**Kick-off memo: solar pool surface skimmer**

A consumer pool-care brand wants a solar-powered robot that floats on a home pool, finds its own way round and skims leaves and insects off the surface before they sink. Its customers now do this by hand with a net, daily. We build it under contract, 20,000 a year. It sells in the middle of the market: cost matters, but returns for leaks would cost the brand more.

**Use**
- Pools up to 100 m², cruising at 5 to 10 m/min.
- Walls rise at least 100 mm above the water. The robot will touch them, and must not mark liner or tile.
- Holds 3 litres and 0.5 kg of wet debris; keeps everything from 0.5 mm up.
- One person lifts it out and empties it without tools.
- Carries one standard chlorine tablet, 76 mm across and 25 mm thick.

**Energy**
- Average draw 2.2 W; 20 hours on a full charge.
- Five hours of full sun pay for a day and night of running.
- Also charges from the brand's adapter: 12.6 V, 1.8 A, round keyed two-pin plug, for which an M12 panel socket exists.

**Limits**
- At most 600 mm long, 500 mm wide, 200 mm high and 6 kg empty, for the brand's carton and for lifting by one hand.
- Electronics to IPX7.
- Chlorinated or salt water, full summer sun, air up to 40 °C.
- One leak anywhere must not sink it.
- Wearing parts change with a screwdriver.

**Who makes it**
We assemble small outdoor appliances. Our suppliers cover die casting, turned and pressed metal, extrusion, plastics and rubber moulding, foam and film cutting, printing, painting, motors, batteries and circuit boards.

Bring a layout, the choices behind it, and a frank list of what it does not do well.

## Design

## What the pool asks for

Heights are from the soles of the feet; y points to the bow.

- **Energy.** 20 h × 2.2 W = 44 Wh. A day and night takes 53 Wh.
- **Push.** About 0.025 m² of frontal area lies under water. At 10 m/min (0.167 m/s) and a drag coefficient of 1, drag is ½ × 1,000 × 0.025 × 0.167² = 0.35 N. Power is scarce; force is not.
- **Knock.** 5.5 kg at 0.167 m/s carries 0.076 J. If a soft tread gives 1 mm, the peak is about 150 N.
- **Lift.** 4.95 kg plus 0.5 kg of leaves, doubled for a snatch, is 107 N. Handle and deck screws have to be tested at that.

## Where the debris goes

The debris must enter at the surface, so the basket hangs between two hulls with its lip under water. The solar panel takes most of the deck above it.

| Choice | Taken | Alternative, and why it loses |
|---|---|---|
| Drive | Two fixed propellers, steering by thrust difference | Side paddle wheels 40 mm wide bring 444 mm to 524 mm; the limit is 500 |
| Intake | Driven paddle rotor over the lip | A plain lip saves 0.8 W, but lets leaves float out when the robot turns or reverses |
| Basket exit | Forward, down a 12° slope | Lifting it through the deck takes a 245 × 222 mm hole out of a 289 mm long panel; a hinged panel flexes its lead at every emptying |
| Propeller motor | Rotor runs wet | A dry motor's shaft seal adds drag to a very small cruising torque, and its wear floods the winding |

The slope comes from the rotor. The basket's rear wall, whose top lies at 100 mm, must pass under the drive. At 12° it clears by about 4 mm; at 10° it strikes the paddles. The price is that the basket drops below the feet after about 106 mm of travel.

## Staying up and level

Each hull is a moulded shell with a bonded inner wall. A float of about 0.9 litre sits under the stern, where battery and thrusters weigh. Sealed volume is estimated at 8.1 litres against 5.45 kg loaded. Each hull holds 61 g of foam at 32 kg/m³, or 1.9 litres, so a holed hull still leaves about 6.4 litres.

The estimated waterline is 82 mm at the rotor and 102 mm at the stern. The chassis floor is at 112 mm.

## Sweeping leaves over the lip

The rotor is 50 mm across on an axis at 84 mm; the lip is at 50 mm. The paddles dip about 23 mm and pass 9 mm over the lip.

A 150 rpm gear motor sits above the water. Gears of 18, 22 and 32 teeth reduce it 1.78 to 1. At 11.1 V the rotor turns at 78 rpm, so its tips move at π × 0.05 × 78 = 12 m/min, faster than the robot.

- **Torque:** 0.065 × 1.78 = 0.116 N·m, say 0.1 after losses. Seals and paddles need an estimated 0.022.
- **Teeth:** at the 0.25 N·m peak, 0.25 / 0.016 = 16 N. Over 8 mm of module 1 that is about 6 MPa.
- **Bearings:** the steel hub runs in two 10 mm bushes behind lip seals. The idler's 3 mm pin carries 31 N, held at both ends.

## Pushing with very little power

Each propeller is 54 mm across with 42 mm pitch. For 0.18 N, ideal torque is 0.18 × 0.042 / 2π = 0.0012 N·m; at 30 % efficiency, 0.004. The motor is rated at 0.012 N·m and peaks at 0.03. The magnet clears the stator by 0.75 mm. The 4 mm shaft runs in two water-lubricated bushes whose flanges take thrust both ways. A hoop keeps steps and floor off the blades.

## Meeting the wall

Sonar pairs look ahead at 139 mm, about 60 mm above the water at the bow, so a 100 mm wall should be seen. Four corner wheels stand at least 14 mm outside the hull sides. The 5 mm pin spans 22.5 mm: 150 × 22.5 / 4 / 12.3 = 69 MPa, a third of the 205 at which annealed 316 steel yields. It slides into its bracket as far as a 1.4 mm ledge, and an M2 screw through the ledge holds it.

## A day's energy

Six 18650 cells, three in series, suit the 12.6 V adapter and give 11.1 V × 5 Ah = 55.5 Wh. The draw is impeller 0.8 W, thrusters 0.8, controller and radio 0.35, sensors and lamps 0.15, drivers 0.1: 2.2 W. Nine tenths of the pack lasts 22.7 h. A 14 W panel gives 70 Wh in five hours of sun.

## Materials and processes

At 20,000 a year, moulds suit nearly every plastic piece.

| Pieces | Material | Process, and what it asks |
|---|---|---|
| Deck, surround, chassis, hulls, walls, float | ASA, for sun | Injection moulded; 2.8 mm main walls, 2 mm on the float, draft, slides where openings and holes cross the pull |
| Brackets, pods, pod caps, gear case, cover and motor cap, catch, sensor holders, switch guard | ASA | Injection moulded; slides where holes cross the pull |
| Basket, tablet lid, half rotors | PP, for chlorine | Injection moulded |
| Guide wheels and treads | PP, TPE | Two shots; a bead keys the tread |
| Propellers, hoops | PP-GF30 | Injection moulded; one hoop serves both sides |
| Propeller bushes, rotor hangers | HDPE | Injection moulded |
| Gears | Acetal; PA6 idler | Injection moulded; the idler's gate is drilled out |
| Battery box, lid, electronics tray | PC-ABS V0 | Injection moulded |
| Window, light pipe | PC | Injection moulded |
| Button, charging cap, cable seals, sensor boots | Silicone | Compression moulded |
| Meshes, gaskets, pads, keypad film | PP cloth, foam, PET | Die cut |
| Shafts, gear hub | 316 steel | Sawn and turned; running tracks of propeller shaft and hub ground |
| Wheel pins | 316 steel | Sawn and turned; one end tapped M2, the other slotted |
| Boards | FR4 | Etched, soldered, potted |

Bought: panel, battery, motors, sonar transducers, hub bushes, lip seals, switch, socket, sealed connectors, panel nuts, vents, buzzer, water probe, idler pin, foam, resins and screws.

## Keeping water out of the electronics

The main board is potted in an open tray. Eleven sealed sockets stand out of the resin, so every plug goes in from above. Each plug has a moulded boot that closes the lead's end. The battery has its own vented box; its 3 mm foam gasket closes into a 2 mm groove, a squeeze of one third. Leads are 3.2 mm and run inside struts, chassis and deck, clear of the basket. The deck's four have loops, so it lifts 150 mm with its plugs in.

## Building and mending it

1. Bond the float to the chassis. Fit gear drive, basket catch, thrusters, hoops, switch and socket.
2. Fit the foamed hulls with six screws each, then the rotors.
3. Fit tray and battery box; plug in the leads, the battery's last.
4. Lower the deck, drive ten screws from below, slide the basket in.

Propeller bushes come out from astern after the propeller's screw and two cap screws. Rotors and whole pods need the deck off first. So does the gear drive, which then comes out whole after the rotors and its own two screws. A guide wheel comes off after the one screw that holds its pin, while a second screwdriver in the pin's slot keeps it from turning; a pressed pin would have to be driven out.

## Check against the brief

| Target | Verdict |
|---|---|
| 600 × 500 × 200 mm | Met: 542 × 444 × 180, over wheels and button |
| 6 kg empty | Met: 4.95 kg; weigh first samples, as the pieces may add up to 5.2 |
| 100 m², 5 to 10 m/min | To be tested, as is finding its own way round; a 214 mm sweep at 5 m/min takes 93 minutes for one ideal pass |
| Walls seen and not marked | To be tested |
| 3 litres | Met afloat: about 3.4 behind the rotor. Above the 50 mm lip only the rotor holds it in, so spills as the basket is drawn out are to be tested |
| 0.5 kg of debris | To be tested for trim |
| Keeps 0.5 mm | Met at the cloth, which has 0.45 mm openings; what washes back out through the 9 mm gap over the lip has to be tested. The tablet lid's 2.4 mm vents and two 2.4 × 9 mm hook windows would lead past it, so a 94 mm disc of the same cloth is welded under the floor there; what enters the vents stays with the tablet until its lid comes off |
| Tablet 76 × 25 mm | Met: 76.6 mm at the tightest, 26.4 mm high |
| 2.2 W, 20 h | Not shown: the budget gives 22.7 h, but estimates use up all 2.2 W before the grilles are counted; measure it afloat with them on |
| Five hours' sun for a day | To be tested: 70 Wh before losses, 53 needed, so heat and charger may take 24 % at most; their share has to be worked out |
| Brand's adapter | Met: 3 × 4.2 = 12.6 V; the M12 socket takes the keyed plug, and the weakest connector is rated 3 A against 1.8 |
| IPX7; chlorine, salt, sun, 40 °C | To be tested, but charging in full sun at 40 °C counts as missed until the battery is shielded and cooled |
| One leak | To be tested: about 6.4 litres left for 5.45 kg; how far it heels must be worked out first |
| One-person, tool-free emptying | Missed in part: no tools needed, but only with the robot lifted or at a table's edge; the catch's release, about 16 N, and spills are to be tested. At a table's edge the bow feet hang over and the robot can tip off, so a folding prop under each hull must raise the bow on flat ground instead; their height has to be worked out, and so has the load on the propeller hoops, which the tilt brings down to the ground |
| Screwdriver service | Met: propellers, their bushes, the rotors, the battery and the guide wheels need only a screwdriver. The gear drive's seals are pressed in, so the drive is sold as one spare, which a screwdriver changes too, at the cost of a sound motor |
| 20,000 a year, mid-market cost | Processes suit the volume; not costed, and the mould count is high, so it must be priced before release |

Weak spots, all still open:

- The hoops are open fore and aft, so fingers can reach the blades, and there is no emergency stop; the brand must be asked whether the main switch at the stern, which cuts all drives, will do. The robot should be switched off while people swim. Each hoop must get grilles fore and aft that keep out a child's finger and unscrew from astern, so that the bushes can still be changed. How the fore one passes the pod, and how large both must be for 2.2 W still to suffice, has to be worked out; the thrust they cost has to be tested.
- Fingers can reach the rotor from the bow, and its paddles press with up to 0.25 / 0.025 = 10 N. A lower current limit, or a guard that leaves can pass, has to be worked out.
- The battery lies under the dark solar panel. Charging stops above 45 °C, perhaps on the sunniest days. Air at 40 °C leaves only 5 °C, so the battery must be shielded from the panel and cooled by the pool; how has to be worked out.
- The hulls are bonded, so a leaking one is replaced. Each must pass an air test before it is fitted.
- Grit will wear the wet bushes; a life test must set when they are changed.

The model that follows has no props, no grilles, no guard or lower current limit for the rotor, and no shield or cooling for the battery yet. I won't release it until all are in.

design.py (build123d, millimetres) builds the pieces and their assembly, and ends with product, the parts list, where each made piece names the folder of its shop programs. Its other words: bodies: what moves as one, the first standing still; joins: how the copies of a body hold; joints: a tree, each at 0 in the pose drawn; after: joints that move first; holds_by: the pair that keeps a setting, or hand, or load; lifted: off the floor for this move; stops: copies that meet at the end of a range; couples: gears, screws, belts and cables; cables: drawn only; order: each copy with the way it comes from, and how far; show: about six seconds of the product at work; comes_out: pulls right out; bends: pressed aside as the other moves; limbs: a latch, tab or flap that bends as part of its piece; carries: the load of its use; yearly: how many are made in a year; spec: the ratings, loads, sizes and flows of such a product; turn: leaves its place by turning; drives: what moves each axis; tools: tool points with their payload; balances: it walks, flies, swims or balances. Part 1 of 3:

FILE: design.py
"""Solar pool surface skimmer. The bow is +y, starboard +x, and the feet stand on z = 0."""
from functools import cache
from math import acos, asin, atan2, cos, degrees, pi, radians, sin, sqrt, tan

from build123d import *


# ---- Mouldings and screws
WALL, THIN, RIB, SEAM = 2.8, 2, 1.5, 0.3
DRAFT, LEAST_DRAFT, LAND, SLIP = 1, 0.6, 2.9, 0.2  # a seat grips over a land without draft; SLIP: the play of a moulded fit
BOND = 0.15  # the glue line of a bonded seam
SIDES = (-1, 1)
SCREW, PILOT, CLEAR, BOSS = 2.9, 2.3, 3.3, 6.4  # thread-forming screw and its holes
HULL_SCREW, HULL_PILOT, HULL_CLEAR, HULL_BOSS = 3.5, 2.8, 3.9, 7.4
SMALL_SCREW, SMALL_PILOT, SMALL_BOSS = 2.2, 1.7, 4.8

# ---- Deck: one flat arc that falls toward the bow
CROWN_R, CROWN_Y, CROWN_Z = 5500, -360, 179
STERN_TIP, STERN_VEE = -262, 8.5
BOW_TIP, BOW_VEE = 258, 5
STERN_SEAM, BOW_SEAM = 157, 127
FLANK_X, FLANK_Z, FLARE = 185, 178, 11
RIDGE_AFT, RIDGE_FORE = (-121, 90), (133, 79)  # y, z: the skirt's lower corners
KINK_AFT, KINK_FORE = (-198, STERN_SEAM), (201, BOW_SEAM)
CORNER_R, TIP_R, EDGE_R = 6, 40, 4
SKIRT = [(-300, STERN_SEAM), KINK_AFT, RIDGE_AFT, RIDGE_FORE, KINK_FORE, (300, BOW_SEAM), (300, 220), (-300, 220)]
SIDE_OPENING = [(-166, 154, 6), (-110, 113, 12), (100, 104, 12), (140, 133, 6)]
TONGUE_X, TONGUE_Z = 113, 137
SURROUND = [(167, -192, 16), (167, 152, 16), (TONGUE_X, 169, 16), (TONGUE_X, 275)]
PANEL, PANEL_T = [(151, -157, 10), (143, 132, 10)], 2.4
CELL_FROM, CELL_RIM, CELL_STRINGS = 25, 6, 4
JUNCTION_Y, JUNCTION = -122, (24, 18, 9)  # the panel's junction box
WINDOW_Y, WINDOW_L, WINDOW_W, WINDOW_RISE, WINDOW_LAND = 13, 160, 32, 1.5, 4.5
HANDLE_Y, HANDLE_L, HANDLE_W, HANDLE_DRAFT, HANDLE_TOP = 210, 208, 40, 4, 152
BLISTER_X, BLISTER_W, BLISTER_TOP, BLISTER_R, BLISTER_NOSE, BLISTER_TAIL, BLISTER_LEAN = 143, 46, 153.5, 11, 249, 166, 4
WEDGE, WEDGE_DEEP = [(168, 190, 0.5), (183, 250), (166.5, 250)], 1.5  # sunk into the deck beside each blister
EYE_D, EYE_L, EYE_PITCH, EYE_Z, EYE_FOOT, HOLDER_L = 14, 9, 18, 139, 5.6, 22
BOOT_D, BOOT_BACK = 16.4, 2  # a soft boot round each transducer
SENSOR_BOARD, SENSOR_BOARD_R = (33, 18.5, 1.2), 5
KEYPAD, FILM = [(60, -205, 4), (60, -242, 4), (0, -253, 20)], 0.5
KEYPAD_Y, BUTTON_Y, BUTTON_D, LAMP_Y, LAMP_PITCH, LAMP_D = -229, -239, 17, -212, 24, 4
LAMPS = [(k * LAMP_PITCH, LAMP_Y) for k in (-1.5, -0.5, 0.5, 1.5)]
KEY_BOARD = [(44, -205, 2), (44, -230, 2), (19.5, -230, 2), (19.5, -251, 2)]
KEY_BOARD_Z, BOARD_T, KEY_WIRES_Y, KEY_H = 166.5, 1.6, -208, 5  # KEY_H: the tactile switch
KEY_WELL_Z, KEY_WELL_GAP, KEY_WELL_T = 161.5, 1, 1.6  # the well in which the keypad board is potted
BUTTON_SEAT, BUTTON_SQUEEZE, BUTTON_PEG, PEG_HOLE = 174.4, 0.9, 11.5, 2.1
KEY_SCREWS = [(s * x, y) for x, y in ((22, -224), (15.5, -246.5)) for s in SIDES]
TOWERS = [(s * x, y) for x, y in ((30, -243), (110, -125), (110, -20), (110, 75), (60, 241)) for s in SIDES]
TOWER_DROP, TOWER_BORE = 17, 8
CUPS = [(s * x, y) for x, y in ((116, -175), (100, 154), (95, 239)) for s in SIDES]  # surround's screws
CUP_DROP = 9.8
DECK_CLIPS_X, DECK_CLIPS_Y = 121, (55, 130)  # carry the sensors' leads
SPRUE_AT, SPRUE_HOLE = (36, -5), 8  # a drain where the sprue of shell and chassis is drilled out

# ---- Hulls
HULL_X, KEEL_Z, BILGE_R = 131, 13, 7
BILGE_AFT, BILGE_FORE = (177, -214), (187, 213)  # x, y where the side's creases reach the keel
FOREFOOT_AT = ((186, 240, 90), (170, 238, KEEL_Z))  # the bow narrows under its wheel
STERN_RAKE, BOW_RAKE = 2.5, 1.5
RELIEF_X, RELIEF_Y = 141, -110  # the inner wall falls away beside the propeller
HUMP = [(-300, -20), (300, -20), (300, BOW_SEAM - 0.1), (205, BOW_SEAM - 0.1), (190, 143), (-185, 166), (-200, STERN_SEAM - 0.1), (-300, STERN_SEAM - 0.1)]
POCKET_X = 160
SCALLOPS = [([(-208, 0), (-118, 68, 8), (95, 62, 8), (158, 0)], 2.5), ([(-149, 0), (-109, 40, 8), (80, 35, 8), (113, 0)], 5)]
FEET_Y, FOOT_L, FOOT_SOLE, FOOT_W = (-184, 162), 28, 18, 16
HULL_RIM, HULL_LAP, HULL_VENT = 1.6, 8, (35, 135)  # the wall lies in a rebate of the hull's rim, and its lip laps on inside
WALL_RIBS_Y = (-140, -70, 0, 70, 140)
FOAM_Z = 110  # each hull is foamed to above its deepest waterline
CLEATS_Y, LEDGES_Y, CLEAT_DROP = (-180, 0, 165), (-145, 40, 110), 14  # lugs of the hull wall, over and under the chassis
MOUNT_X, MOUNT_W, MOUNT_T = 121, 14, 3

# ---- Guide wheels: x, y, z of the starboard ones
STERN_WHEEL, BOW_WHEEL = (193, -243, 118), (196, 247, 109)
WHEEL_D, WHEEL_W, TREAD, WHEEL_PIN, WHEEL_PLAY = 52, 15, 3, 5, 0.3
PIN_LEDGE = 1.4  # the pin stands on this ledge of its bracket, and a screw holds it through the ledge
BRACKET_H, BRACKET_T, BRACKET_R, NOTCH, SIDE_WING, END_WING = 28, 3, 21, 29, 43, 52
BRACKET_SCREWS = (15, 24)

# ---- Chassis between the hulls
FLOOR_Z, CHASSIS_X, BOW_LIP_Z = 112, 130.8, 104
FLOOR_TOP = FLOOR_Z + WALL
SWITCH_X, SWITCH_Z, SOCKET_X, SOCKET_Z = -65, 128, 96, 137
PANEL_THREAD, PANEL_HOLE, NUT_H = 12, 12.2, 4  # M12 x 1 panel fittings
YELLOW = [(-27, -5), (-10.8, -5), (-10.8, -19), (10, -19), (10, -9), (18, -4), (18, 17), (-27, 17)]
GUARD_HOLLOW = [(-25, -3, 1), (-10.7, -3, 1), (-10.7, 11.2, 1), (10.7, 11.2, 1), (10.7, -2.6, 1), (16, -2.6, 1), (16, 15, 1), (-25, 15, 1)]
GUARD_GROOVES = (-22, -17, -12.5, 13.5)
RED_W, RED_H, RED_T, RED_TAB = 30, 20, 5, (6, -13)
TETHER_D, TETHER_PULL, SOCKET_BORE, SWITCH_L, SOCKET_L = 3, 14, 8.4, 15, 19
FLOAT, FLOAT_Z, FLOAT_DRAFT, FLOAT_R = (-78, 78, -200, -112, 16), 38, 3, 10  # bears the weight of box and thrusters, so that the deck swims level
FLOAT_LAP = 5  # its rim is bonded in a groove this deep
PROBE = (-108, -96)  # water probe
BAFFLE, BAFFLE_Z = (104, 118.5, 119.6, 122.4), 72  # shuts the surface between the impeller's end and the basket's side
CROSS_RIBS, DRAINS = (-45, 20, 100), [(s * 70, y) for y in (-60, -10, 60, 178) for s in SIDES] + [(0, -235)]
CABLE_X, CABLE_Z, CABLE_D, CLIPS_Y = 86, 122, 3.2, (0, 55)

# ---- Thrusters
PROP_X, PROP_Z, PROP_D, PROP_PITCH, BLADES, BLADE_T = 97, 40, 54, 42, 3, 2
HUB_D, HUB_L, HUB_BORE_L = 11, 16, 10
POD_Y, POD_D, POD_SEAT, POD_L, CAP_L = -199, 33.4, 36.4, 46, 8
STATOR_D, STATOR_BORE, STATOR_FROM, STATOR_TO, MAGNET_D = 28, 15.5, 7, 29, 14
SHAFT_D, SHAFT_FLAT, BUSH_D, BUSH_L, BUSH_FLANGE, BUSH_FLAT, END_FLOAT = 4, 3.5, 7, 6, 10, 4, 0.4
SHAFT_FROM, SHAFT_TO, SHAFT_THREAD, SHAFT_TAP = -19, 41, 2, 7
STRUT_Y, STRUT_L, STRUT_T, POD_SCREW = 15, 26, 14.6, 19.5  # the stator's plug passes up the strut
LEAD_SLOT_W, LEAD_SLOT_Z, LEAD_STUB = 4.4, 29, 4  # the lead follows the stator in through a slot, which the cap shuts
CAP_LUGS = ((33, 9), (-20, 5.4))  # height over the axis and width of the lugs for the cap's screws
GUARD_Y, GUARD_W, GUARD_T, GUARD_SCREWS = -220, 18, 3.1, (68, 116)
GUARD = [(48, FLOOR_Z, 0), (62, 4, 20), (130.5, 4, 20), (130.5, FLOOR_Z, 0)]

# ---- Impeller and its drive
IMPELLER_Y, IMPELLER_Z, IMPELLER_D, PADDLES = 150, 84, 50, 6
ROTOR_FROM, ROTOR_TO, HEX, HEX_FROM, JOURNAL_D, JOURNAL_L = 15, 107, 6, 5.7, 5, 8
HANGER_X, HANGER_L, HANGER_SCREW = 111.5, 8, 11
MODULE, PINION_TEETH, IDLER_TEETH, WHEEL_TEETH, GEAR_W, BACKLASH = 1, 18, 22, 32, 8, 0.15
IDLER_UP = MODULE * (WHEEL_TEETH + IDLER_TEETH) / 2
MOTOR_UP = IDLER_UP + MODULE * (IDLER_TEETH + PINION_TEETH) / 2
CASE_ROOM, CASE_R, CAN_R, CAN_TO, EAR_Y, EAR_X, EAR_T = 5, 22.5, 16, 66, 32, 3.5, 3
CASE_FLANGE, CASE_GASKET, CASE_GASKET_T, CASE_GAP, CASE_VENT = 1.9, (-2.3, 1.2), 2, 1.4, (0, 54)
COVER_SCREWS = [(s * x, y) for x, y in ((20, -18.5), (24.6, 20), (17.4, 58.3)) for s in SIDES]
COLLAR_D, COLLAR_L, HUB_HEX, HUB_HEX_L, HUB_DRILL, HUB_DRILL_L = 12, 7.6, 6.1, 9, 6.2, 10.5  # the gear wheel's steel hub
HUB_BUSH = (12, 5, 18, 1)  # outside, length, flange and its thickness
GEAR_HUB, SEAL_D, SEAL_W, SEAL_FROM, IDLER_PIN, IDLER_PIN_L = 10, 16, 4, 9, 3, 18
IDLER_BORE = IDLER_PIN + 0.2
HUB_JOURNAL = 9.92  # runs free in the pressed bushes, and lies within the lip seals' h11
MOTOR_D, MOTOR_L, MOTOR_HOLES, MOTOR_SHAFT = 25, 50, 17, 12  # 25 mm gear motor

# ---- Basket, between the hulls
BASKET_X, BASKET_AFT, BASKET_FORE, BASKET_Z, BASKET_TOP, BASKET_DRAFT, BASKET_RIM = 122.5, -72, 150, 22, 100, 3, 2
LIP_Z, LIP_X, GRIP_X, GRIP_Y, CHEEK_Y = 50, 109, 48, 167, (122, 138)
SLOPE, LUG_D, LUG_X, LUG_AFT, LUG_FORE, LUG_Z, RAIL_H, RAIL_END = 12, 7, 130.3, -58, 134, 96, 5.5, 236
FUNNEL_L, FUNNEL_UP, FUNNEL_DOWN, LOW_FENCE_Y = 40, 25, 15, 165  # the rails' mouths; fences shut the lanes above and below them
LEAD_IN_X, LEAD_IN_Y, BASKET_R = 136.5, 215, 5  # the inner wall falls away at the bow, and centres the lugs
LUG_FORE_Z = LUG_Z - (LUG_FORE - LUG_AFT) * tan(radians(SLOPE))
LUGS, LOW_RIM, REAR_FLANGE = ((LUG_AFT, LUG_Z), (LUG_FORE, LUG_FORE_Z)), LUG_FORE_Z + LUG_D / 2 + 0.8, 11
CELL_PITCH, CELL_WEB, CELLS_X, CELLS_Y = 30, 4, 108, (-59, 137)
SLOT_PITCH, SLOT_W, SLOT_Z, MESH_T = 23.5, 18, (32, 88), 0.3
TABLET_Y, TABLET_D, RING_H, LID_H, LID_R, HOOK_W = 28, 77, 10, 18, 43, 8  # takes a 76 x 25 chlorine tablet
LID_TWIST = 35  # turned so far, the lid's notches stand under the hooks
CATCH_Y, CATCH_Z, CATCH_W, CATCH_T, CATCH_SCREW = -105, 101, 48, 1.6, 16
CATCH_BITE, CATCH_PRELOAD, CATCH_ANGLE = 3.8, 1, 65

# ---- Battery box
BOX_X, BOX_AFT, BOX_FORE, BOX_Z, BOX_TOP, BOX_R = 80, -155, -79, 121, 147, 6
FLANGE, FLANGE_T, GROOVE, GROOVE_DEEP, GASKET_W, GASKET_T = 6.4, 3.6, 4.6, 2, 3.2, 3
BATTERY, BATTERY_Y, PAD = (112, 68, 19), -117, (100, 56, 2)  # six 18650 cells side by side
LID_SCREWS = [(s * (BOX_X + 9), BATTERY_Y) for s in SIDES] + [(s * x, y) for x in (22, 66) for y in (BOX_AFT - 9, BOX_FORE + 9) for s in SIDES]
BOX_FEET, POST_Z = [(s * (BOX_X + 11), BATTERY_Y + t * 20) for s in SIDES for t in SIDES], 126  # outside the sealed wall, on posts of the chassis
BUNG, BUNG_D, BUNG_L = (67.3, BATTERY_Y), 16, 6  # the plugs of battery and gear motor pass through their seals' holes
VENT, VENT_HOLE = (-67, BATTERY_Y), 6

# ---- Electronics box: an open tray in which the main board is potted, with sealed sockets standing out of the resin
BOARD, BOARD_Y, BOARD_Z = (150, 54), -195, 125.5
BOARD_SCREWS = [(s * 71, BOARD_Y + t * 23) for s in SIDES for t in SIDES]
TRAY_Z, TRAY_TOP, TRAY_FEET = 119, 135, [(s * 83, BOARD_Y + t * 21) for s in SIDES for t in SIDES]
SOCKETS, SOCKET_H, PLUG_H = {2: (7, 8.1), 3: (9, 8.4), 4: (11, 8.4), 6: (9.8, 12.8), 8: (11.8, 12.5)}, 14, 24  # JST JWPF by poles: length and width; PLUG_H is mated
PLUG_BOOT = 5  # moulded over each plug's back, it seals the cores and the end of the lead's jacket
PLUGS = {"switch": (2, -62, -21, 0), "probe": (2, -51, -21, 0), "charger": (2, 48, 21.6, 0), "solar": (2, 5.5, 21.6, 0),  # poles, place on the board, turn
         "port thruster": (3, -69.5, -2, 270), "starboard thruster": (3, 69.5, -2, 90),
         "impeller": (4, 19, 21.6, 0), "port sensor": (4, -60, 21.6, 0), "starboard sensor": (4, 60, 21.6, 0), "battery": (6, 34, 19.4, 0), "keypad": (8, -42, 19.4, 0)}
BUZZER, BUZZER_D, BUZZER_H = (31, -13), 12, 9.5


# ---------------------------------------------------------------- sketches and drafted features
CUT, COMMON = Mode.SUBTRACT, Mode.INTERSECT


def outline(points, grow=0):
    """A closed outline through corners (x, y) or (x, y, radius), moved outward by grow."""
    if sum(a[0] * b[1] - a[1] * b[0] for a, b in zip(points, [*points[1:], points[0]])) < 0:
        points = points[::-1]
    spots, ends, edges = [Vector(*p[:2]) for p in points], [], []
    for i, point in enumerate(points):
        come, go = (spots[i] - spots[i - 1]).normalized(), (spots[(i + 1) % len(spots)] - spots[i]).normalized()
        turn = atan2(come.cross(go).Z, come.dot(go))
        out = Vector((come + go).Y, -(come + go).X).normalized()
        corner, hand = spots[i] + out * (grow / cos(turn / 2)), 1 if turn > 0 else -1
        r = max(point[2] + hand * grow, 0.3) if point[2:] and point[2] else 0
        lead = r * tan(abs(turn) / 2)
        ends.append((corner - come * lead, corner - out * (hand * r * (1 / cos(turn / 2) - 1)), corner + go * lead))
    for (a, middle, b), (following, _, _) in zip(ends, ends[1:] + ends[:1]):
        if (a - b).length > 1e-6:
            edges.append(Edge.make_three_point_arc(a, middle, b))
        if (b - following).length > 1e-6:
            edges.append(Edge.make_line(b, following))
    return Wire(edges)


def slope(angle):
    return tan(radians(angle))


def prism(points, start, end, draft=0, grow=0, on=Plane.XY):
    """The outline extruded from start to end along the plane's normal; it narrows by the draft."""
    first = on.offset(start) * outline(points, grow)
    if not draft:
        return Solid.extrude(Face(first), on.z_dir * (end - start))
    return Solid.make_loft([first, on.offset(end) * outline(points, grow - abs(end - start) * slope(draft))], ruled=True)


def post(at, d, start, end, draft=0, on=Plane.XY):
    """A round boss or hole, d across at start; it narrows by the draft."""
    base = Plane(on.from_local_coords((*at, start)), x_dir=on.x_dir, z_dir=on.z_dir * (1 if end > start else -1))
    high = abs(end - start)
    return Solid.make_cone(d / 2, d / 2 - high * slope(draft), high, base) if draft else Solid.make_cylinder(d / 2, high, base)


def pilot(at, start, end, d=PILOT, on=Plane.XY):
    """A cored hole for a thread-forming screw, d across at half its depth."""
    return post(at, d + abs(end - start) * slope(LEAST_DRAFT), start, end, LEAST_DRAFT, on)


def rect(x0, x1, y0, y1, r=0):
    return [(x0, y0, r), (x1, y0, r), (x1, y1, r), (x0, y1, r)]


def pad(x, y, wide, long, r=0):
    return rect(x - wide / 2, x + wide / 2, y - long / 2, y + long / 2, r)


def oblong(x, y, wide, long):
    return pad(x, y, wide, long, min(wide, long) / 2)


def hexagon(flats, x=0, y=0, r=0):
    return [(x + flats / sqrt(3) * cos(k * pi / 3), y + flats / sqrt(3) * sin(k * pi / 3), r) for k in range(6)]


def both(half):
    """A starboard half outline with its mirror image."""
    return half + [(-p[0], *p[1:]) for p in half[::-1] if p[0]]


def block(x0, x1, y0, y1, z0, z1):
    return prism(rect(x0, x1, y0, y1), z0, z1)


def section(points, on=Plane.XZ):
    """A half section (radius, height) to revolve."""
    return on * Face(outline(points))


def facet(a, b, c, inside=(0, 0, 100)):
    """The plane through three points, facing away from the inside."""
    a = Vector(a)
    normal = (Vector(b) - a).cross(Vector(c) - a)
    return Plane(a, z_dir=normal if normal.dot(a - Vector(inside)) > 0 else -normal)


def paired(*planes):
    return [Plane((s * p.origin.X, p.origin.Y, p.origin.Z), z_dir=(s * p.z_dir.X, p.z_dir.Y, p.z_dir.Z)) for p in planes for s in SIDES]


def trimmed(solid, planes, inset=0):
    """What lies at least inset behind all the planes."""
    for plane in planes:
        solid = solid.split(plane.offset(-inset), keep=Keep.BOTTOM)
    return solid


def x_on(plane, y, z):
    return plane.origin.X - (plane.z_dir.Y * (y - plane.origin.Y) + plane.z_dir.Z * (z - plane.origin.Z)) / plane.z_dir.X


def y_on(plane, x, z):
    return plane.origin.Y - (plane.z_dir.X * (x - plane.origin.X) + plane.z_dir.Z * (z - plane.origin.Z)) / plane.z_dir.Y


# ---------------------------------------------------------------- the skin
def deck_z(y):
    return CROWN_Z - CROWN_R + sqrt(CROWN_R**2 - (y - CROWN_Y) ** 2)


def on_deck(x, y, depth=0):
    """A place under the deck, square to its arc."""
    return Location((x, y, deck_z(y)), (-degrees(asin((y - CROWN_Y) / CROWN_R)), 0, 0)) * Pos(0, 0, -depth)


@cache
def under_deck(depth=0):
    """All that lies more than depth under the deck's arc."""
    arc = [Vector(-260, y, CROWN_Z - CROWN_R + sqrt((CROWN_R - depth) ** 2 - (y - CROWN_Y) ** 2)) for y in (-310, 0, 310)]
    foot = Wire.make_polygon([arc[2], (-260, 310, 40), (-260, -310, 40), arc[0]], close=False)
    return Solid.extrude(Face(Wire([Edge.make_three_point_arc(*arc), *foot.edges()])), (520, 0, 0))


def on_flank(y, z):
    return Vector(FLANK_X + (FLANK_Z - z) * slope(FLARE), y, z)


def end_face(tip, vee, z, lean):
    """Starboard half of the stern's or bow's vee; it leans inboard going up."""
    way = 1 if tip > 0 else -1
    return facet((0, tip, z), (100, tip - way * 100 * slope(vee), z), (0, tip - way * 100 * slope(lean), z + 100))


FLANK = facet(on_flank(0, 0), on_flank(100, 0), on_flank(0, 100))
QUARTER, CHEEK = (facet(on_flank(*ridge), on_flank(*kink), on_flank(*kink) + Vector(-slope(DRAFT), 0, 1)) for ridge, kink in ((RIDGE_AFT, KINK_AFT), (RIDGE_FORE, KINK_FORE)))
STERN, BOW = end_face(STERN_TIP, STERN_VEE, STERN_SEAM, DRAFT), end_face(BOW_TIP, BOW_VEE, BOW_SEAM, DRAFT)
LOW_STERN, LOW_BOW = end_face(STERN_TIP, STERN_VEE, STERN_SEAM, -STERN_RAKE), end_face(BOW_TIP, BOW_VEE, BOW_SEAM, -BOW_RAKE)
LOW_QUARTER = facet(on_flank(*RIDGE_AFT), on_flank(*KINK_AFT), (*BILGE_AFT, KEEL_Z))
LOW_CHEEK = facet(on_flank(*RIDGE_FORE), on_flank(*KINK_FORE), (*BILGE_FORE, KEEL_Z))
BILGE = facet(on_flank(*RIDGE_AFT), on_flank(*RIDGE_FORE), (*BILGE_AFT, KEEL_Z))
FOREFOOT = facet(on_flank(*RIDGE_FORE), *FOREFOOT_AT)
KEEL = Plane((HULL_X, 0, KEEL_Z), z_dir=(slope(DRAFT), 0, -1))
INBOARD = Plane((HULL_X, 0, 0), z_dir=(-1, 0, 0))
RELIEF = facet((HULL_X, -240, FLOOR_Z - 8), (HULL_X, RELIEF_Y, KEEL_Z), (RELIEF_X, -235, KEEL_Z), inside=(170, 0, 60))
LEAD_IN = facet((HULL_X, 262, FLOOR_Z - 8), (HULL_X, LEAD_IN_Y, KEEL_Z), (LEAD_IN_X, 246, KEEL_Z), inside=(170, 0, 60))
CHASSIS_SIDE = Plane((CHASSIS_X, 0, STERN_SEAM), z_dir=(1, 0, -slope(LEAST_DRAFT)))


def edges_between(solid, first, second):
    """The edges that lie in one plane of each list."""
    lies = lambda edge, plane: all(abs(plane.to_local_coords(edge @ t).Z) < 1e-3 for t in (0, 0.5, 1))
    return [e for e in solid.edges() if any(lies(e, a) and lies(e, b) for a in first for b in second if a is not b)]


@cache
def shell_form(inset=0):
    """The top shell's outer body; with an inset, the room inside it."""
    moved = lambda *planes: [p.offset(-inset) for p in paired(*planes)]
    with BuildPart() as form:
        add(trimmed(under_deck(inset), paired(FLANK, QUARTER, CHEEK, STERN, BOW), inset))
        fillet(edges_between(form.part, moved(QUARTER, CHEEK), moved(STERN, BOW)), CORNER_R - inset)
        fillet(edges_between(form.part, *[moved(STERN, BOW)] * 2), TIP_R - inset)
        fillet(form.faces().sort_by(Axis.Z)[-1].edges(), EDGE_R - inset)
    return form.part


def blister_section(x, foot=BOW_SEAM - 10):
    half = lambda z: BLISTER_W / 2 - (z - BOW_SEAM) * slope(BLISTER_LEAN)
    return [(x - half(foot), foot), (x + half(foot), foot), (x + half(BLISTER_TOP), BLISTER_TOP, BLISTER_R), (x - half(BLISTER_TOP), BLISTER_TOP, BLISTER_R)]


@cache
def blister(side, inset=0, through=0):
    """The housing of a pair of transducers."""
    with BuildPart() as form:
        add(prism(blister_section(side * BLISTER_X), -BLISTER_TAIL, -BLISTER_NOSE - through, grow=-inset, on=Plane.XZ))
        if not inset:
            fillet(form.faces().sort_by(Axis.Y)[-1].edges().filter_by(lambda e: e.center().Z > BOW_SEAM - 5), 1.2)
    return form.part


def recess(inset=0):
    """The bed of surround and panel."""
    return prism(both(SURROUND), 130, 190, grow=inset) - under_deck(WALL + inset)


def handle_well(grow=0, foot=FLOOR_TOP + SEAM):
    return prism(oblong(0, HANDLE_Y, HANDLE_L, HANDLE_W), HANDLE_TOP + 1, foot, HANDLE_DRAFT, grow)


def tower_z(y):
    return round(deck_z(y) - TOWER_DROP)


def cup_z(y):
    return round(deck_z(y) - CUP_DROP, 1)


def window_slot(grow=0):
    return oblong(0, WINDOW_Y, WINDOW_W + 2 * grow, WINDOW_L + 2 * grow)


@cache
def hull_blank(inset=0):
    """Starboard hull before its pockets: a hipped side, raked ends and a rounded keel."""
    moved = lambda *planes: [p.offset(-inset) for p in planes]
    with BuildPart() as form:
        add(trimmed(block(HULL_X - 12, 230, -300, 300, -10, 180), [FLANK, LOW_QUARTER, LOW_CHEEK, FOREFOOT, BILGE, LOW_STERN, LOW_BOW, KEEL], inset))
        fillet(edges_between(form.part, moved(LOW_QUARTER, LOW_CHEEK, FOREFOOT), moved(LOW_STERN, LOW_BOW)), BILGE_R + 1 - inset)
        fillet(form.faces().sort_by(Axis.Z)[0].edges().filter_by(lambda e: e.center().X > HULL_X - 11), BILGE_R - inset)
        add(prism(HUMP, HULL_X - 14, 232, LEAST_DRAFT, 14 * slope(LEAST_DRAFT) - inset, Plane.YZ), mode=COMMON)
    return form.part


def wheel_notch(wheel, inset=0):
    x, y, z = wheel
    way = 1 if y > 0 else -1
    return prism(rect(y - way * NOTCH, y + way * 40, z - BRACKET_H / 2, z + BRACKET_H / 2), x - NOTCH - inset, 230, -LEAST_DRAFT, inset + SLIP, Plane.YZ)


@cache
def hull_form(inset=0):
    """The starboard hull's outer body; with an inset, the room inside it."""
    outboard = block(150, 240, -310, 310, -20, 230)
    with BuildPart() as form:
        add(hull_blank(inset))
        rebate = prism(SKIRT, 160, 235, grow=SEAM + inset, on=Plane.YZ) & block(160, 235, KINK_AFT[0] - 8, KINK_FORE[0] + 8, 60, 200)
        add(rebate - trimmed(outboard, [FLANK, QUARTER, CHEEK], WALL + SEAM + inset), mode=CUT)  # the skirt lies in this
        add(prism(SIDE_OPENING, POCKET_X - inset, 230, -2, inset, Plane.YZ), mode=CUT)
        for shape, deep in SCALLOPS:
            add(prism(shape, 160, 230, -2, inset, Plane.YZ) - trimmed(outboard, [BILGE], deep + inset), mode=CUT)
        add([wheel_notch(wheel, inset) for wheel in (STERN_WHEEL, BOW_WHEEL)], mode=CUT)
    return form.part


def outboard_of_wall(inset):
    return trimmed(block(100, 260, -320, 320, -40, 220), [INBOARD, RELIEF, LEAD_IN], inset)


def foot(y, grow=0):
    shape = [(y - FOOT_L / 2 - 1, KEEL_Z + 2), (y - FOOT_SOLE / 2, 0, 4), (y + FOOT_SOLE / 2, 0, 4), (y + FOOT_L / 2 + 1, KEEL_Z + 2)]
    start = max(HULL_X, x_on(RELIEF, y, 0)) + WALL
    return prism(shape, start - 7, start + FOOT_W + grow, DRAFT, grow + 7 * slope(DRAFT), Plane.YZ) if not grow else \
        prism([(shape[0][0], KEEL_Z - grow), *shape[1:3], (shape[3][0], KEEL_Z - grow)], start - 9, start + FOOT_W + grow, DRAFT, grow + 9 * slope(DRAFT), Plane.YZ)


def hump_z(y):
    """The height of the hull's top and of the chassis's rim, amidships."""
    (fore, low), (aft, high) = HUMP[4:6]
    return low + (high - low) * (fore - y) / (fore - aft)


def cleat_z(y):
    return round(hump_z(y) - CLEAT_DROP)


def cable_clip(x, y, root, tip):
    """Two ribs that pinch a lead."""
    return [prism(pad(x + s * (CABLE_D + RIB + 0.4) / 2, y, RIB + 0.3, 6), root, tip, DRAFT) for s in SIDES]


def bracket_screws(wheel):
    return [(wheel[1] + (d if wheel[1] < 0 else -d), wheel[2]) for d in BRACKET_SCREWS]


@cache
def chassis_form(inset=0):
    """The tub between the hulls, before its rim is cut."""
    with BuildPart() as form:
        add(trimmed(block(-150, 150, -290, 290, FLOOR_Z + inset, 190), paired(CHASSIS_SIDE, LOW_STERN, LOW_BOW), inset))
        fillet(edges_between(form.part, *[[p.offset(-inset) for p in paired(LOW_STERN, LOW_BOW)]] * 2), TIP_R - inset)
    return form.part


def on_stern(x, z):
    """A place on the stern wall: z out of the wall, y up."""
    plane = paired(LOW_STERN)[x > 0]
    return Plane((x, y_on(plane, x, z), z), x_dir=Vector(0, 0, 1).cross(plane.z_dir), z_dir=plane.z_dir).location


# ---------------------------------------------------------------- deck
def wedge(side):
    """Sinks from nothing at its point to its full depth at the bow."""
    (_, aft, _), (_, fore), _ = WEDGE
    floor = [(aft, deck_z(aft) - 0.2), (fore, deck_z(fore) - WEDGE_DEEP), (fore, 170), (aft, 170)]
    return prism([(side * p[0], *p[1:]) for p in WEDGE], 135, 160) & prism(floor, -200, 200, on=Plane.YZ)


def key_well(grow, draft, top=180):
    return prism(both(KEY_BOARD), KEY_WELL_Z, top, draft, KEY_WELL_GAP + grow)


@cache
def make_top_shell():
    with BuildPart() as shell:
        add([shell_form(), *[blister(s) for s in SIDES]])
        add(recess(), mode=CUT)
        add(shell_form(WALL) - recess(WALL), mode=CUT)
        add([blister(s, WALL, through=5) for s in SIDES], mode=CUT)
        add(prism(SKIRT, -230, 230, on=Plane.YZ), mode=COMMON)
        # side openings, and the gap for the surround's tongue
        add([prism(SIDE_OPENING, s * 180, s * 215, on=Plane.YZ) for s in SIDES], mode=CUT)
        tongue = block(-TONGUE_X, TONGUE_X, 235, 275, 120, 160)
        add(tongue - trimmed(block(-150, 150, 200, 300, 100, 180), paired(BOW), WALL + 2 * SEAM), mode=CUT)
        # carrying handle: a rim through the surround and a well down to the chassis
        add((prism(oblong(0, HANDLE_Y, HANDLE_L, HANDLE_W), 135, 160, grow=WALL) & under_deck(-SEAM)) - under_deck(WALL + 1))
        add(handle_well(WALL) & under_deck(WALL + 0.5))
        add(handle_well(foot=FLOOR_Z), mode=CUT)
        fillet([e for e in shell.edges() if abs(e.center().X) < HANDLE_L / 2 + 1 and abs(e.center().Y - HANDLE_Y) < HANDLE_W / 2 + 1 and e.center().Z > deck_z(e.center().Y)], 1.8)
        add([wedge(s) for s in SIDES], mode=CUT)
        # the keypad board's well and the clips for the sensors' leads
        add((key_well(KEY_WELL_T, -LEAST_DRAFT) - key_well(0, LEAST_DRAFT)) & under_deck(1.5))
        add([rib for y in DECK_CLIPS_Y for s in SIDES for rib in cable_clip(s * DECK_CLIPS_X, y, deck_z(y) - WALL - 1.5, deck_z(y) - 2 * WALL - 6)])
        # bosses for chassis, surround and keypad board, and a level seat for the button
        add([post(at, BOSS, tower_z(at[1]), deck_z(at[1]) - (WALL + 1 if at[1] > SURROUND[0][1] else 1.5), -LEAST_DRAFT) for at in TOWERS])
        add([post(at, BOSS + 4.8, cup_z(at[1]) - THIN, deck_z(at[1]) - WALL - 1.2, -DRAFT) for at in CUPS])
        add([post(at, SMALL_BOSS, KEY_BOARD_Z + BOARD_T, deck_z(at[1]) - 1.5, -DRAFT) for at in KEY_SCREWS] + [post((0, BUTTON_Y), BUTTON_D + 6.5, BUTTON_SEAT, deck_z(BUTTON_Y) - 1.5)])
        add([pilot(at, tower_z(at[1]), tower_z(at[1]) + 12) for at in TOWERS]
            + [post(at, BOSS + 0.6, cup_z(at[1]), deck_z(at[1]), -DRAFT) for at in CUPS]
            + [pilot(at, KEY_BOARD_Z + BOARD_T, KEY_BOARD_Z + BOARD_T + 6.5, SMALL_PILOT) for at in KEY_SCREWS], mode=CUT)
        add([post(at, CLEAR, cup_z(at[1]) - 3, cup_z(at[1]) + 1) for at in CUPS], mode=CUT)
        # window, the panel's junction box, and the keypad's bed with its holes
        add([prism(window_slot(-WINDOW_LAND), 145, 180), prism(pad(0, JUNCTION_Y, *JUNCTION[:2], 2), 160, 180, grow=1), post(SPRUE_AT, SPRUE_HOLE, 150, 180)], mode=CUT)
        add(on_deck(0, KEYPAD_Y, FILM) * prism(keypad_outline(), 0, 2 * FILM, -72, 0.2), mode=CUT)
        add([post((0, BUTTON_Y), BUTTON_D + 0.4, 170, 182), *[post(at, LAMP_D + 0.2, 170, 182) for at in LAMPS]], mode=CUT)
    return shell.part


@cache
def make_surround():
    with BuildPart() as surround:
        add(shell_form() & prism(both(SURROUND), TONGUE_Z, 190, grow=-SEAM))
        add(trimmed(under_deck(WALL), paired(BOW), WALL), mode=CUT)
        add([prism(both(PANEL), 140, 190, grow=SEAM), prism(oblong(0, HANDLE_Y, HANDLE_L, HANDLE_W), 130, 160, grow=WALL + SEAM)], mode=CUT)
        top = max(surround.faces(), key=lambda face: face.area * face.normal_at().Z)
        fillet(top.inner_wires().sort_by(SortBy.LENGTH)[-1].edges(), 1.2)  # the edge round the panel
        add([post(at, BOSS, cup_z(at[1]), deck_z(at[1]) - 1.5, -DRAFT) for at in CUPS])
        add([pilot(at, cup_z(at[1]), cup_z(at[1]) + 8.1) for at in CUPS], mode=CUT)
    return surround.part


def make_solar_panel():
    (aft_x, aft, _), (fore_x, fore, _) = PANEL
    wide = (fore_x - CELL_RIM - CELL_FROM) / CELL_STRINGS
    strings = [rect(s * (CELL_FROM + k * wide), s * (CELL_FROM + (k + 1) * wide - 1.5 + (aft_x if k == CELL_STRINGS - 1 else 0)), aft - 1, fore + 1) for k in range(CELL_STRINGS) for s in SIDES]
    with BuildPart() as panel:
        add([prism(string, 140, 190) & prism(both(PANEL), 140, 190, grow=-CELL_RIM) & under_deck(WALL - PANEL_T - 0.25) for string in strings])
        add(prism(both(PANEL), 140, 190) & under_deck(WALL - PANEL_T))
        add([under_deck(WALL), prism(window_slot(SEAM), 140, 190)], mode=CUT)
        add(prism(pad(0, JUNCTION_Y, *JUNCTION[:2], 2), deck_z(JUNCTION_Y) - WALL - JUNCTION[2], deck_z(JUNCTION_Y) - 1.4))
    return panel.part


@cache
def make_window():
    shape, arc = oblong(0, 0, WINDOW_W, WINDOW_L), lambda depth: on_deck(0, WINDOW_Y).inverse() * under_deck(depth)
    with BuildPart() as window:
        add(prism(shape, -4, 3, DRAFT) & arc(-WINDOW_RISE))
        fillet(window.faces().sort_by(Axis.Z)[-1].edges(), 1.4)
        add([arc(WALL), prism(shape, -5, 3, DRAFT, -WALL) & arc(THIN - WINDOW_RISE)], mode=CUT)
    return window.part


def keypad_outline():
    return [(x, y - KEYPAD_Y, r) for x, y, r in both(KEYPAD)]


def make_keypad_film():
    with BuildPart() as film:
        with BuildSketch():
            add(Face(outline(keypad_outline())))
            with Locations([(x, y - KEYPAD_Y) for x, y in LAMPS]):
                Circle(LAMP_D / 2 + 0.3, mode=CUT)
            with Locations((0, BUTTON_Y - KEYPAD_Y)):
                Circle(BUTTON_D / 2 + 0.3, mode=CUT)
        extrude(amount=FILM)
    return film.part


def make_button():
    """A silicone cap whose skirt is squeezed between deck and board; its stem stands just over the board's switch."""
    r, board = BUTTON_D / 2, KEY_BOARD_Z + BOARD_T - BUTTON_SEAT
    stem, skirt = board + KEY_H + 0.3, board - BUTTON_SQUEEZE
    with BuildPart() as button:
        revolve(section([(0, stem), (2, stem), (2.2, 3.4), (r - 1.2, 3), (r - 1, -1), (r + 0.6, -1), (r + 0.8, skirt), (r + 2.4, skirt), (r + 2.5, 0), (r, 0), (r - 0.1, 4.2, 1), (r / 2, 4.9, 8), (0, 5)]), Axis.Z)
        with GridLocations(2 * BUTTON_PEG, 1, 2, 1):  # pegs key it to the board
            add([post((0, 0), 3.8, 0, board + SLIP, 2), post((0, 0), PEG_HOLE - SLIP, board + SLIP, board - BOARD_T, 2)])
    return button.part


def make_light_pipe():
    with BuildPart() as pipe:
        extrude(Face(outline(oblong(0, 0, 3 * LAMP_PITCH + 8, 7))), amount=-THIN, dir=(0, 0, 1))
        with GridLocations(LAMP_PITCH, 1, len(LAMPS), 1):
            Cylinder(LAMP_D / 2, WALL + 0.4, align=(Align.CENTER, Align.CENTER, Align.MIN))
        fillet(pipe.edges().group_by(Axis.Z)[-1], 0.8)
    return pipe.part


def make_keypad_board():
    with BuildPart() as board:
        with BuildSketch():
            add(Face(outline([(x, y - KEYPAD_Y, r) for x, y, r in both(KEY_BOARD)])))
            with Locations([(x, y - KEYPAD_Y) for x, y in KEY_SCREWS]):
                Circle(1.35, mode=CUT)
            with Locations([(s * BUTTON_PEG, BUTTON_Y - KEYPAD_Y) for s in SIDES]):
                Circle(PEG_HOLE / 2, mode=CUT)
        extrude(amount=BOARD_T)
    return board.part


def make_keypad_potting():
    """Clear resin fills the well on both sides of the board, and over the end of its lead's jacket; the button's skirt keeps it off the switch. Only its lowest layer is drawn"""
    with BuildPart() as resin:
        add(key_well(-0.02, LEAST_DRAFT, KEY_WELL_Z + 3))
    return resin.part


def holder_section():
    return [(x, z - EYE_Z, *r) for x, z, *r in blister_section(0, BOW_SEAM - WALL)]


def holder_room(end, play=0):
    return prism(holder_section(), -HOLDER_L, end, LEAST_DRAFT, -WALL - SLIP - 1.6 - play)


def make_sensor_potting():
    """Resin fills the holder round boots and board; only its rear layer is drawn"""
    with BuildPart() as resin:
        add(holder_room(3 - HOLDER_L, 0.02))
    return resin.part


def make_sensor_holder():
    """Plugs a blister; its face is z = 0, and z looks ahead."""
    eyes, grow = [(s * EYE_PITCH / 2, 0) for s in SIDES], -WALL - SLIP
    with BuildPart() as holder:
        add([prism(holder_section(), 0, -3, grow=grow), prism(holder_section(), -3, -HOLDER_L, LEAST_DRAFT, grow)])
        add(holder_room(-WALL), mode=CUT)
        add(prism(oblong(0, 0, EYE_PITCH + BOOT_D + 3, BOOT_D + 3.4), 0, 1, 15))  # raised bezel
        add([post(at, BOOT_D - 2 * SLIP, -WALL - 1, 2) for at in eyes], mode=CUT)
    return holder.part


def make_transducer():
    with BuildPart() as can:
        revolve(section([(0, -EYE_L), (EYE_D / 2, -EYE_L), (EYE_D / 2, -0.5), (EYE_D / 2 - 0.5, 0), (0, 0)]), Axis.Z)
        add(post((0, 0), EYE_FOOT, -EYE_L, -EYE_L - BOOT_BACK))  # an insulating foot; its two pins through the board aren't drawn
    return can.part


def make_transducer_boot():
    """Keeps the sender's ringing out of holder and resin, and holds the can off the board"""
    bore, r, back = EYE_D / 2 - 0.4, BOOT_D / 2, -EYE_L - BOOT_BACK  # the can stretches it by 6 %
    with BuildPart() as boot:
        revolve(section([(3, back), (r - 0.6, back), (r, back + 1), (r, 0), (bore, 0), (bore, -EYE_L), (3, -EYE_L)]), Axis.Z)
    return boot.part


def make_sensor_board():
    with BuildPart() as board:
        with BuildSketch():
            RectangleRounded(*SENSOR_BOARD[:2], SENSOR_BOARD_R)
        extrude(amount=SENSOR_BOARD[2])
    return board.part


# ---------------------------------------------------------------- hulls
@cache
def make_starboard_hull():
    with BuildPart() as hull:
        add([hull_form(), *[foot(y) for y in FEET_Y]])
        add([hull_form(WALL), *[foot(y, -THIN) for y in FEET_Y]], mode=CUT)
        add(outboard_of_wall(0), mode=COMMON)
        add(hull_blank(HULL_RIM) - outboard_of_wall(WALL), mode=CUT)  # the wall's rebate
        for wheel in (STERN_WHEEL, BOW_WHEEL):  # blind bosses for the brackets
            seat = wheel[0] - NOTCH
            add([post(at, BOSS, seat - 1, seat - 10.5, DRAFT, Plane.YZ) for at in bracket_screws(wheel)])
            add([pilot(at, seat, seat - 8.5, on=Plane.YZ) for at in bracket_screws(wheel)], mode=CUT)
    return hull.part


def rail(overrun=0):
    """The path of the basket's lugs: closed at its aft end, and a funnel at the bow."""
    way, up, r = Vector(1, -slope(SLOPE)).normalized(), Vector(slope(SLOPE), 1).normalized(), LUG_D / 2 + SEAM
    spot = lambda along, across: tuple(Vector(LUG_AFT, LUG_Z) + way * along + up * across)[:2]
    throat, mouth = (RAIL_END - LUG_AFT) / way.X - FUNNEL_L, FUNNEL_L + overrun
    lips = [spot(throat + mouth - back, s * (r + (wide - r) * (mouth - back) / (FUNNEL_L - back))) for s, wide, back in ((-1, FUNNEL_DOWN, 0), (1, FUNNEL_UP, 8))]
    return [(*spot(-LUG_D / 2, r), r - 0.5), (*spot(-LUG_D / 2, -r), r - 0.5), spot(throat, -r), *lips, spot(throat, r)]


def rail_and_fences():
    """A lug that misses the funnel runs against a fence, so that the basket can't be seated askew."""
    root, tip, (high_y, high_z) = LEAD_IN_X + 1, HULL_X - RAIL_H, rail()[4]
    low_z = LUG_Z - (LOW_FENCE_Y - LUG_AFT) * slope(SLOPE)
    fences = [rect(high_y - 1.2, high_y + 1.2, high_z, FLOOR_Z - 4), rect(LOW_FENCE_Y - 1.2, LOW_FENCE_Y + 1.2, KEEL_Z + WALL, low_z)]
    with BuildPart() as ribs:
        add([prism(rail(), root, tip, LEAST_DRAFT, THIN + 0.1, Plane.YZ), *[prism(fence, root, tip, LEAST_DRAFT, on=Plane.YZ) for fence in fences]])
        add([prism(rail(3 * THIN), root, tip - 1, -LEAST_DRAFT, -0.05, Plane.YZ), outboard_of_wall(0.5)], mode=CUT)
        add(prism([(tip - 1, RAIL_END - 10), (tip + 7, RAIL_END + 10), (tip - 1, RAIL_END + 10)], 0, FLOOR_Z), mode=CUT)  # lead-in for the basket's rim
    return ribs.part


def lip_room():
    """Inside the wall's lip."""
    tip, inset = HULL_X + WALL + HULL_LAP, -WALL - BOND - RIB
    ends = [(y_on(end, x + WALL + HULL_LAP, z), z, r) for end, x, z, r in ((LOW_STERN, HULL_X, 180, 0), (LOW_STERN, HULL_X, FLOOR_Z - 8, 0), (LOW_STERN, RELIEF_X, KEEL_Z + 0.4, BILGE_R + 1),
                                                                          (LOW_BOW, LEAD_IN_X, KEEL_Z + 0.4, BILGE_R + 1), (LOW_BOW, HULL_X, 180, 0))]
    return prism(ends, tip + 12, HULL_X, LEAST_DRAFT, inset, Plane.YZ) & prism(HUMP, tip + 12, HULL_X, LEAST_DRAFT, inset, Plane.YZ)


def mount(y, z):
    """A lug with a round end, its underside at z."""
    plate = prism(pad(y, z + MOUNT_T / 2, MOUNT_W, MOUNT_T), HULL_X + 1, MOUNT_X - 6, LEAST_DRAFT, (HULL_X + 1 - MOUNT_X) * slope(LEAST_DRAFT), Plane.YZ)
    return plate & prism(rect(MOUNT_X - 5.5, HULL_X + 9, y - MOUNT_W / 2 - 0.5, y + MOUNT_W / 2 + 0.5, 6), z - 1, z + MOUNT_T + 1)


CLEATS, LEDGES = [(y, cleat_z(y)) for y in CLEATS_Y], [(y, FLOOR_Z - MOUNT_T - 0.1) for y in LEDGES_Y]


@cache
def make_starboard_wall():
    """Closes the hull, and carries the chassis and the basket. It is bonded all round with methacrylate over rebate, shoulder and lip, 12 mm in all"""
    with BuildPart() as wall:
        add((hull_blank(HULL_RIM + BOND) & outboard_of_wall(0)) - outboard_of_wall(WALL))
        add((hull_blank(WALL + BOND) & outboard_of_wall(1)) - outboard_of_wall(WALL + HULL_LAP) - lip_room())
        add([prism(pad(y, 80, RIB + 0.2, 96), HULL_X + 1, HULL_X + WALL + HULL_LAP, LEAST_DRAFT, on=Plane.YZ) & outboard_of_wall(1) for y in WALL_RIBS_Y])  # ribs
        # ledges under the chassis's floor and cleats through its rim take a knock at the keel as a pair; pads bear on its side
        add([mount(y, z) for y, z in CLEATS + LEDGES])
        add([block(HULL_X - 2, HULL_X + 1, y - 5, y + 5, FLOOR_Z + 1, cleat_z(y) - 2).split(CHASSIS_SIDE, keep=Keep.TOP) for y in CLEATS_Y + LEDGES_Y])
        add([post((MOUNT_X, y), HULL_CLEAR, z - 1, z + MOUNT_T + 1) for y, z in CLEATS + LEDGES] + [post(HULL_VENT, VENT_HOLE, HULL_X - 1, HULL_X + WALL + 1, on=Plane.YZ)], mode=CUT)
        add(rail_and_fences())
    return wall.part


@cache
def make_starboard_foam():
    """Keeps a holed hull afloat. It rises freely in the upright hull, behind a plate that keeps it clear of the wall's lip"""
    with BuildPart() as foam:
        add(hull_form(WALL) & outboard_of_wall(WALL + HULL_LAP + SEAM))
        split(bisect_by=Plane.XY.offset(FOAM_Z), keep=Keep.BOTTOM)
        add([post(at, BOSS + SLIP, BOW_WHEEL[0] - NOTCH, BOW_WHEEL[0] - NOTCH - 11, on=Plane.YZ) for at in bracket_screws(BOW_WHEEL)], mode=CUT)
    return foam.part


def make_port_foam():
    with BuildPart() as foam:
        add(make_starboard_foam())
        mirror(about=Plane.YZ, mode=Mode.REPLACE)
    return foam.part


def make_port_hull():
    with BuildPart() as hull:
        add(make_starboard_hull())
        mirror(about=Plane.YZ, mode=Mode.REPLACE)
    return hull.part


def make_port_wall():
    with BuildPart() as wall:
        add(make_starboard_wall())
        mirror(about=Plane.YZ, mode=Mode.REPLACE)
    return wall.part


# ---------------------------------------------------------------- guide wheels
def bracket_outline(wheel, side, end):
    """A plate round the wheel's pin, faired into the hull's side and end; y points amidships."""
    (x, y, z), way = wheel, 1 if wheel[1] < 0 else -1
    beside = lambda v: Vector(x_on(side, y + way * v, z + BRACKET_H / 2) - x + SEAM, v)
    behind = lambda u: Vector(u, way * (y_on(end, x + u, z + BRACKET_H / 2) - y) - SEAM)
    tips = beside(SIDE_WING) + Vector(RIB, 0), behind(-END_WING) - Vector(0, RIB)
    turns = [atan2(t.Y, t.X) % (2 * pi) + s * acos(BRACKET_R / t.length) for t, s in zip(tips, SIDES)]
    rim = [Vector(cos(a), sin(a)) * BRACKET_R for a in (turns[0], -pi / 4, turns[1])]
    back = [rim[2], tips[1], behind(-END_WING), behind(-NOTCH), Vector(-NOTCH, NOTCH - SEAM), beside(NOTCH - SEAM), beside(SIDE_WING), tips[0], rim[0]]
    return Face(Wire([Edge.make_three_point_arc(*rim), *Wire.make_polygon(back, close=False).edges()]))


def bracket(wheel, side, end):
    gap = BRACKET_H / 2 - BRACKET_T
    with BuildPart() as clevis:
        extrude(bracket_outline(wheel, side, end), amount=BRACKET_H / 2, both=True)
        add(prism(rect(-40, 60, -gap, gap), -NOTCH + WALL, 30, -LEAST_DRAFT, on=Plane.YZ), mode=CUT)
        add([prism(rect(-40, 60, -gap, gap), -NOTCH, -60, -LEAST_DRAFT, on=Plane.YZ), block(-NOTCH, -NOTCH + WALL, -40, 9, -gap, gap)], mode=CUT)
        add([post((v, 0), CLEAR, -NOTCH - 1, -NOTCH + 4, on=Plane.YZ) for v in BRACKET_SCREWS], mode=CUT)
        add([post((0, 0), WHEEL_PIN + 0.1, PIN_LEDGE - BRACKET_H / 2, BRACKET_H), post((0, 0), SHAFT_THREAD + SEAM, -BRACKET_H, 0)], mode=CUT)
    return clevis.part


def make_stern_bracket():
    return bracket(STERN_WHEEL, LOW_QUARTER, LOW_STERN)


def make_bow_bracket():
    return bracket(BOW_WHEEL, LOW_CHEEK, LOW_BOW)


def make_guide_wheel():
    bore, rim, hub, edge = (WHEEL_PIN + WHEEL_PLAY) / 2, WHEEL_D / 2 - TREAD, BRACKET_H / 2 - BRACKET_T - SEAM, WHEEL_W / 2
    half = [(bore, 1.5), (bore + 0.1, hub - 0.4), (bore + 0.5, hub), (bore + 2.1, hub), (bore + 2.3, 1), (rim - 2.1, 1), (rim - 1.9, edge), (rim - 0.1, edge), (rim, 1), (rim + 0.8, 1)]
    with BuildPart() as wheel:
        revolve(section(half + [(r, -z) for r, z in half[::-1]]), Axis.Z)
        with PolarLocations(0, 6):
            add([prism(rect(bore + 1.5, rim - 1, -RIB / 2, RIB / 2), s * 0.5, s * (edge - 1), DRAFT) for s in SIDES])
        with PolarLocations(14, 6, start_angle=30):
            Cylinder(3.5, 4, mode=CUT)
    return wheel.part

def make_tread():
    rim, edge = WHEEL_D / 2 - TREAD, WHEEL_W / 2
    half = [(rim + 0.8, 1), (rim, 1), (rim - 0.1, edge), (WHEEL_D / 2 - 0.2, edge, 1.8)]
    with BuildPart() as tread:
        revolve(section(half + [(WHEEL_D / 2, 0)] + [(p[0], -p[1], *p[2:]) for p in half[::-1]]), Axis.Z)
    return tread.part


# ---------------------------------------------------------------- chassis
POD_SCREWS = [(s * PROP_X, POD_Y + STRUT_Y + t * POD_SCREW) for s in SIDES for t in SIDES]
GUARD_HOLES = [(s * x, GUARD_Y) for s in SIDES for x in GUARD_SCREWS]
HANGER_HOLES = [(s * HANGER_X, IMPELLER_Y + t * HANGER_SCREW) for s in SIDES for t in SIDES]
CATCH_HOLES = [(s * CATCH_SCREW, CATCH_Y) for s in SIDES]
EAR_HOLES = [(EAR_X, IMPELLER_Y + s * EAR_Y) for s in SIDES]
EAR_Z = IMPELLER_Z + MOTOR_UP - EAR_T / 2
SWITCH, SOCKET, PEG = on_stern(SWITCH_X, SWITCH_Z), on_stern(SOCKET_X, SOCKET_Z), (-19, 6)
STERN_HOLES = [(SWITCH, PANEL_HOLE), (SWITCH * Pos(*PEG), 3.3), (SOCKET, PANEL_HOLE), (SOCKET * Pos(*RED_TAB), TETHER_D + SLIP)]


def window_well(grow=0):
    return prism(window_slot(-WINDOW_LAND + 1), FLOOR_Z - 1, 180, DRAFT, grow)


def stern_hole(at, d, beyond=1):
    return at * post((0, 0), d, beyond, -WALL - beyond)
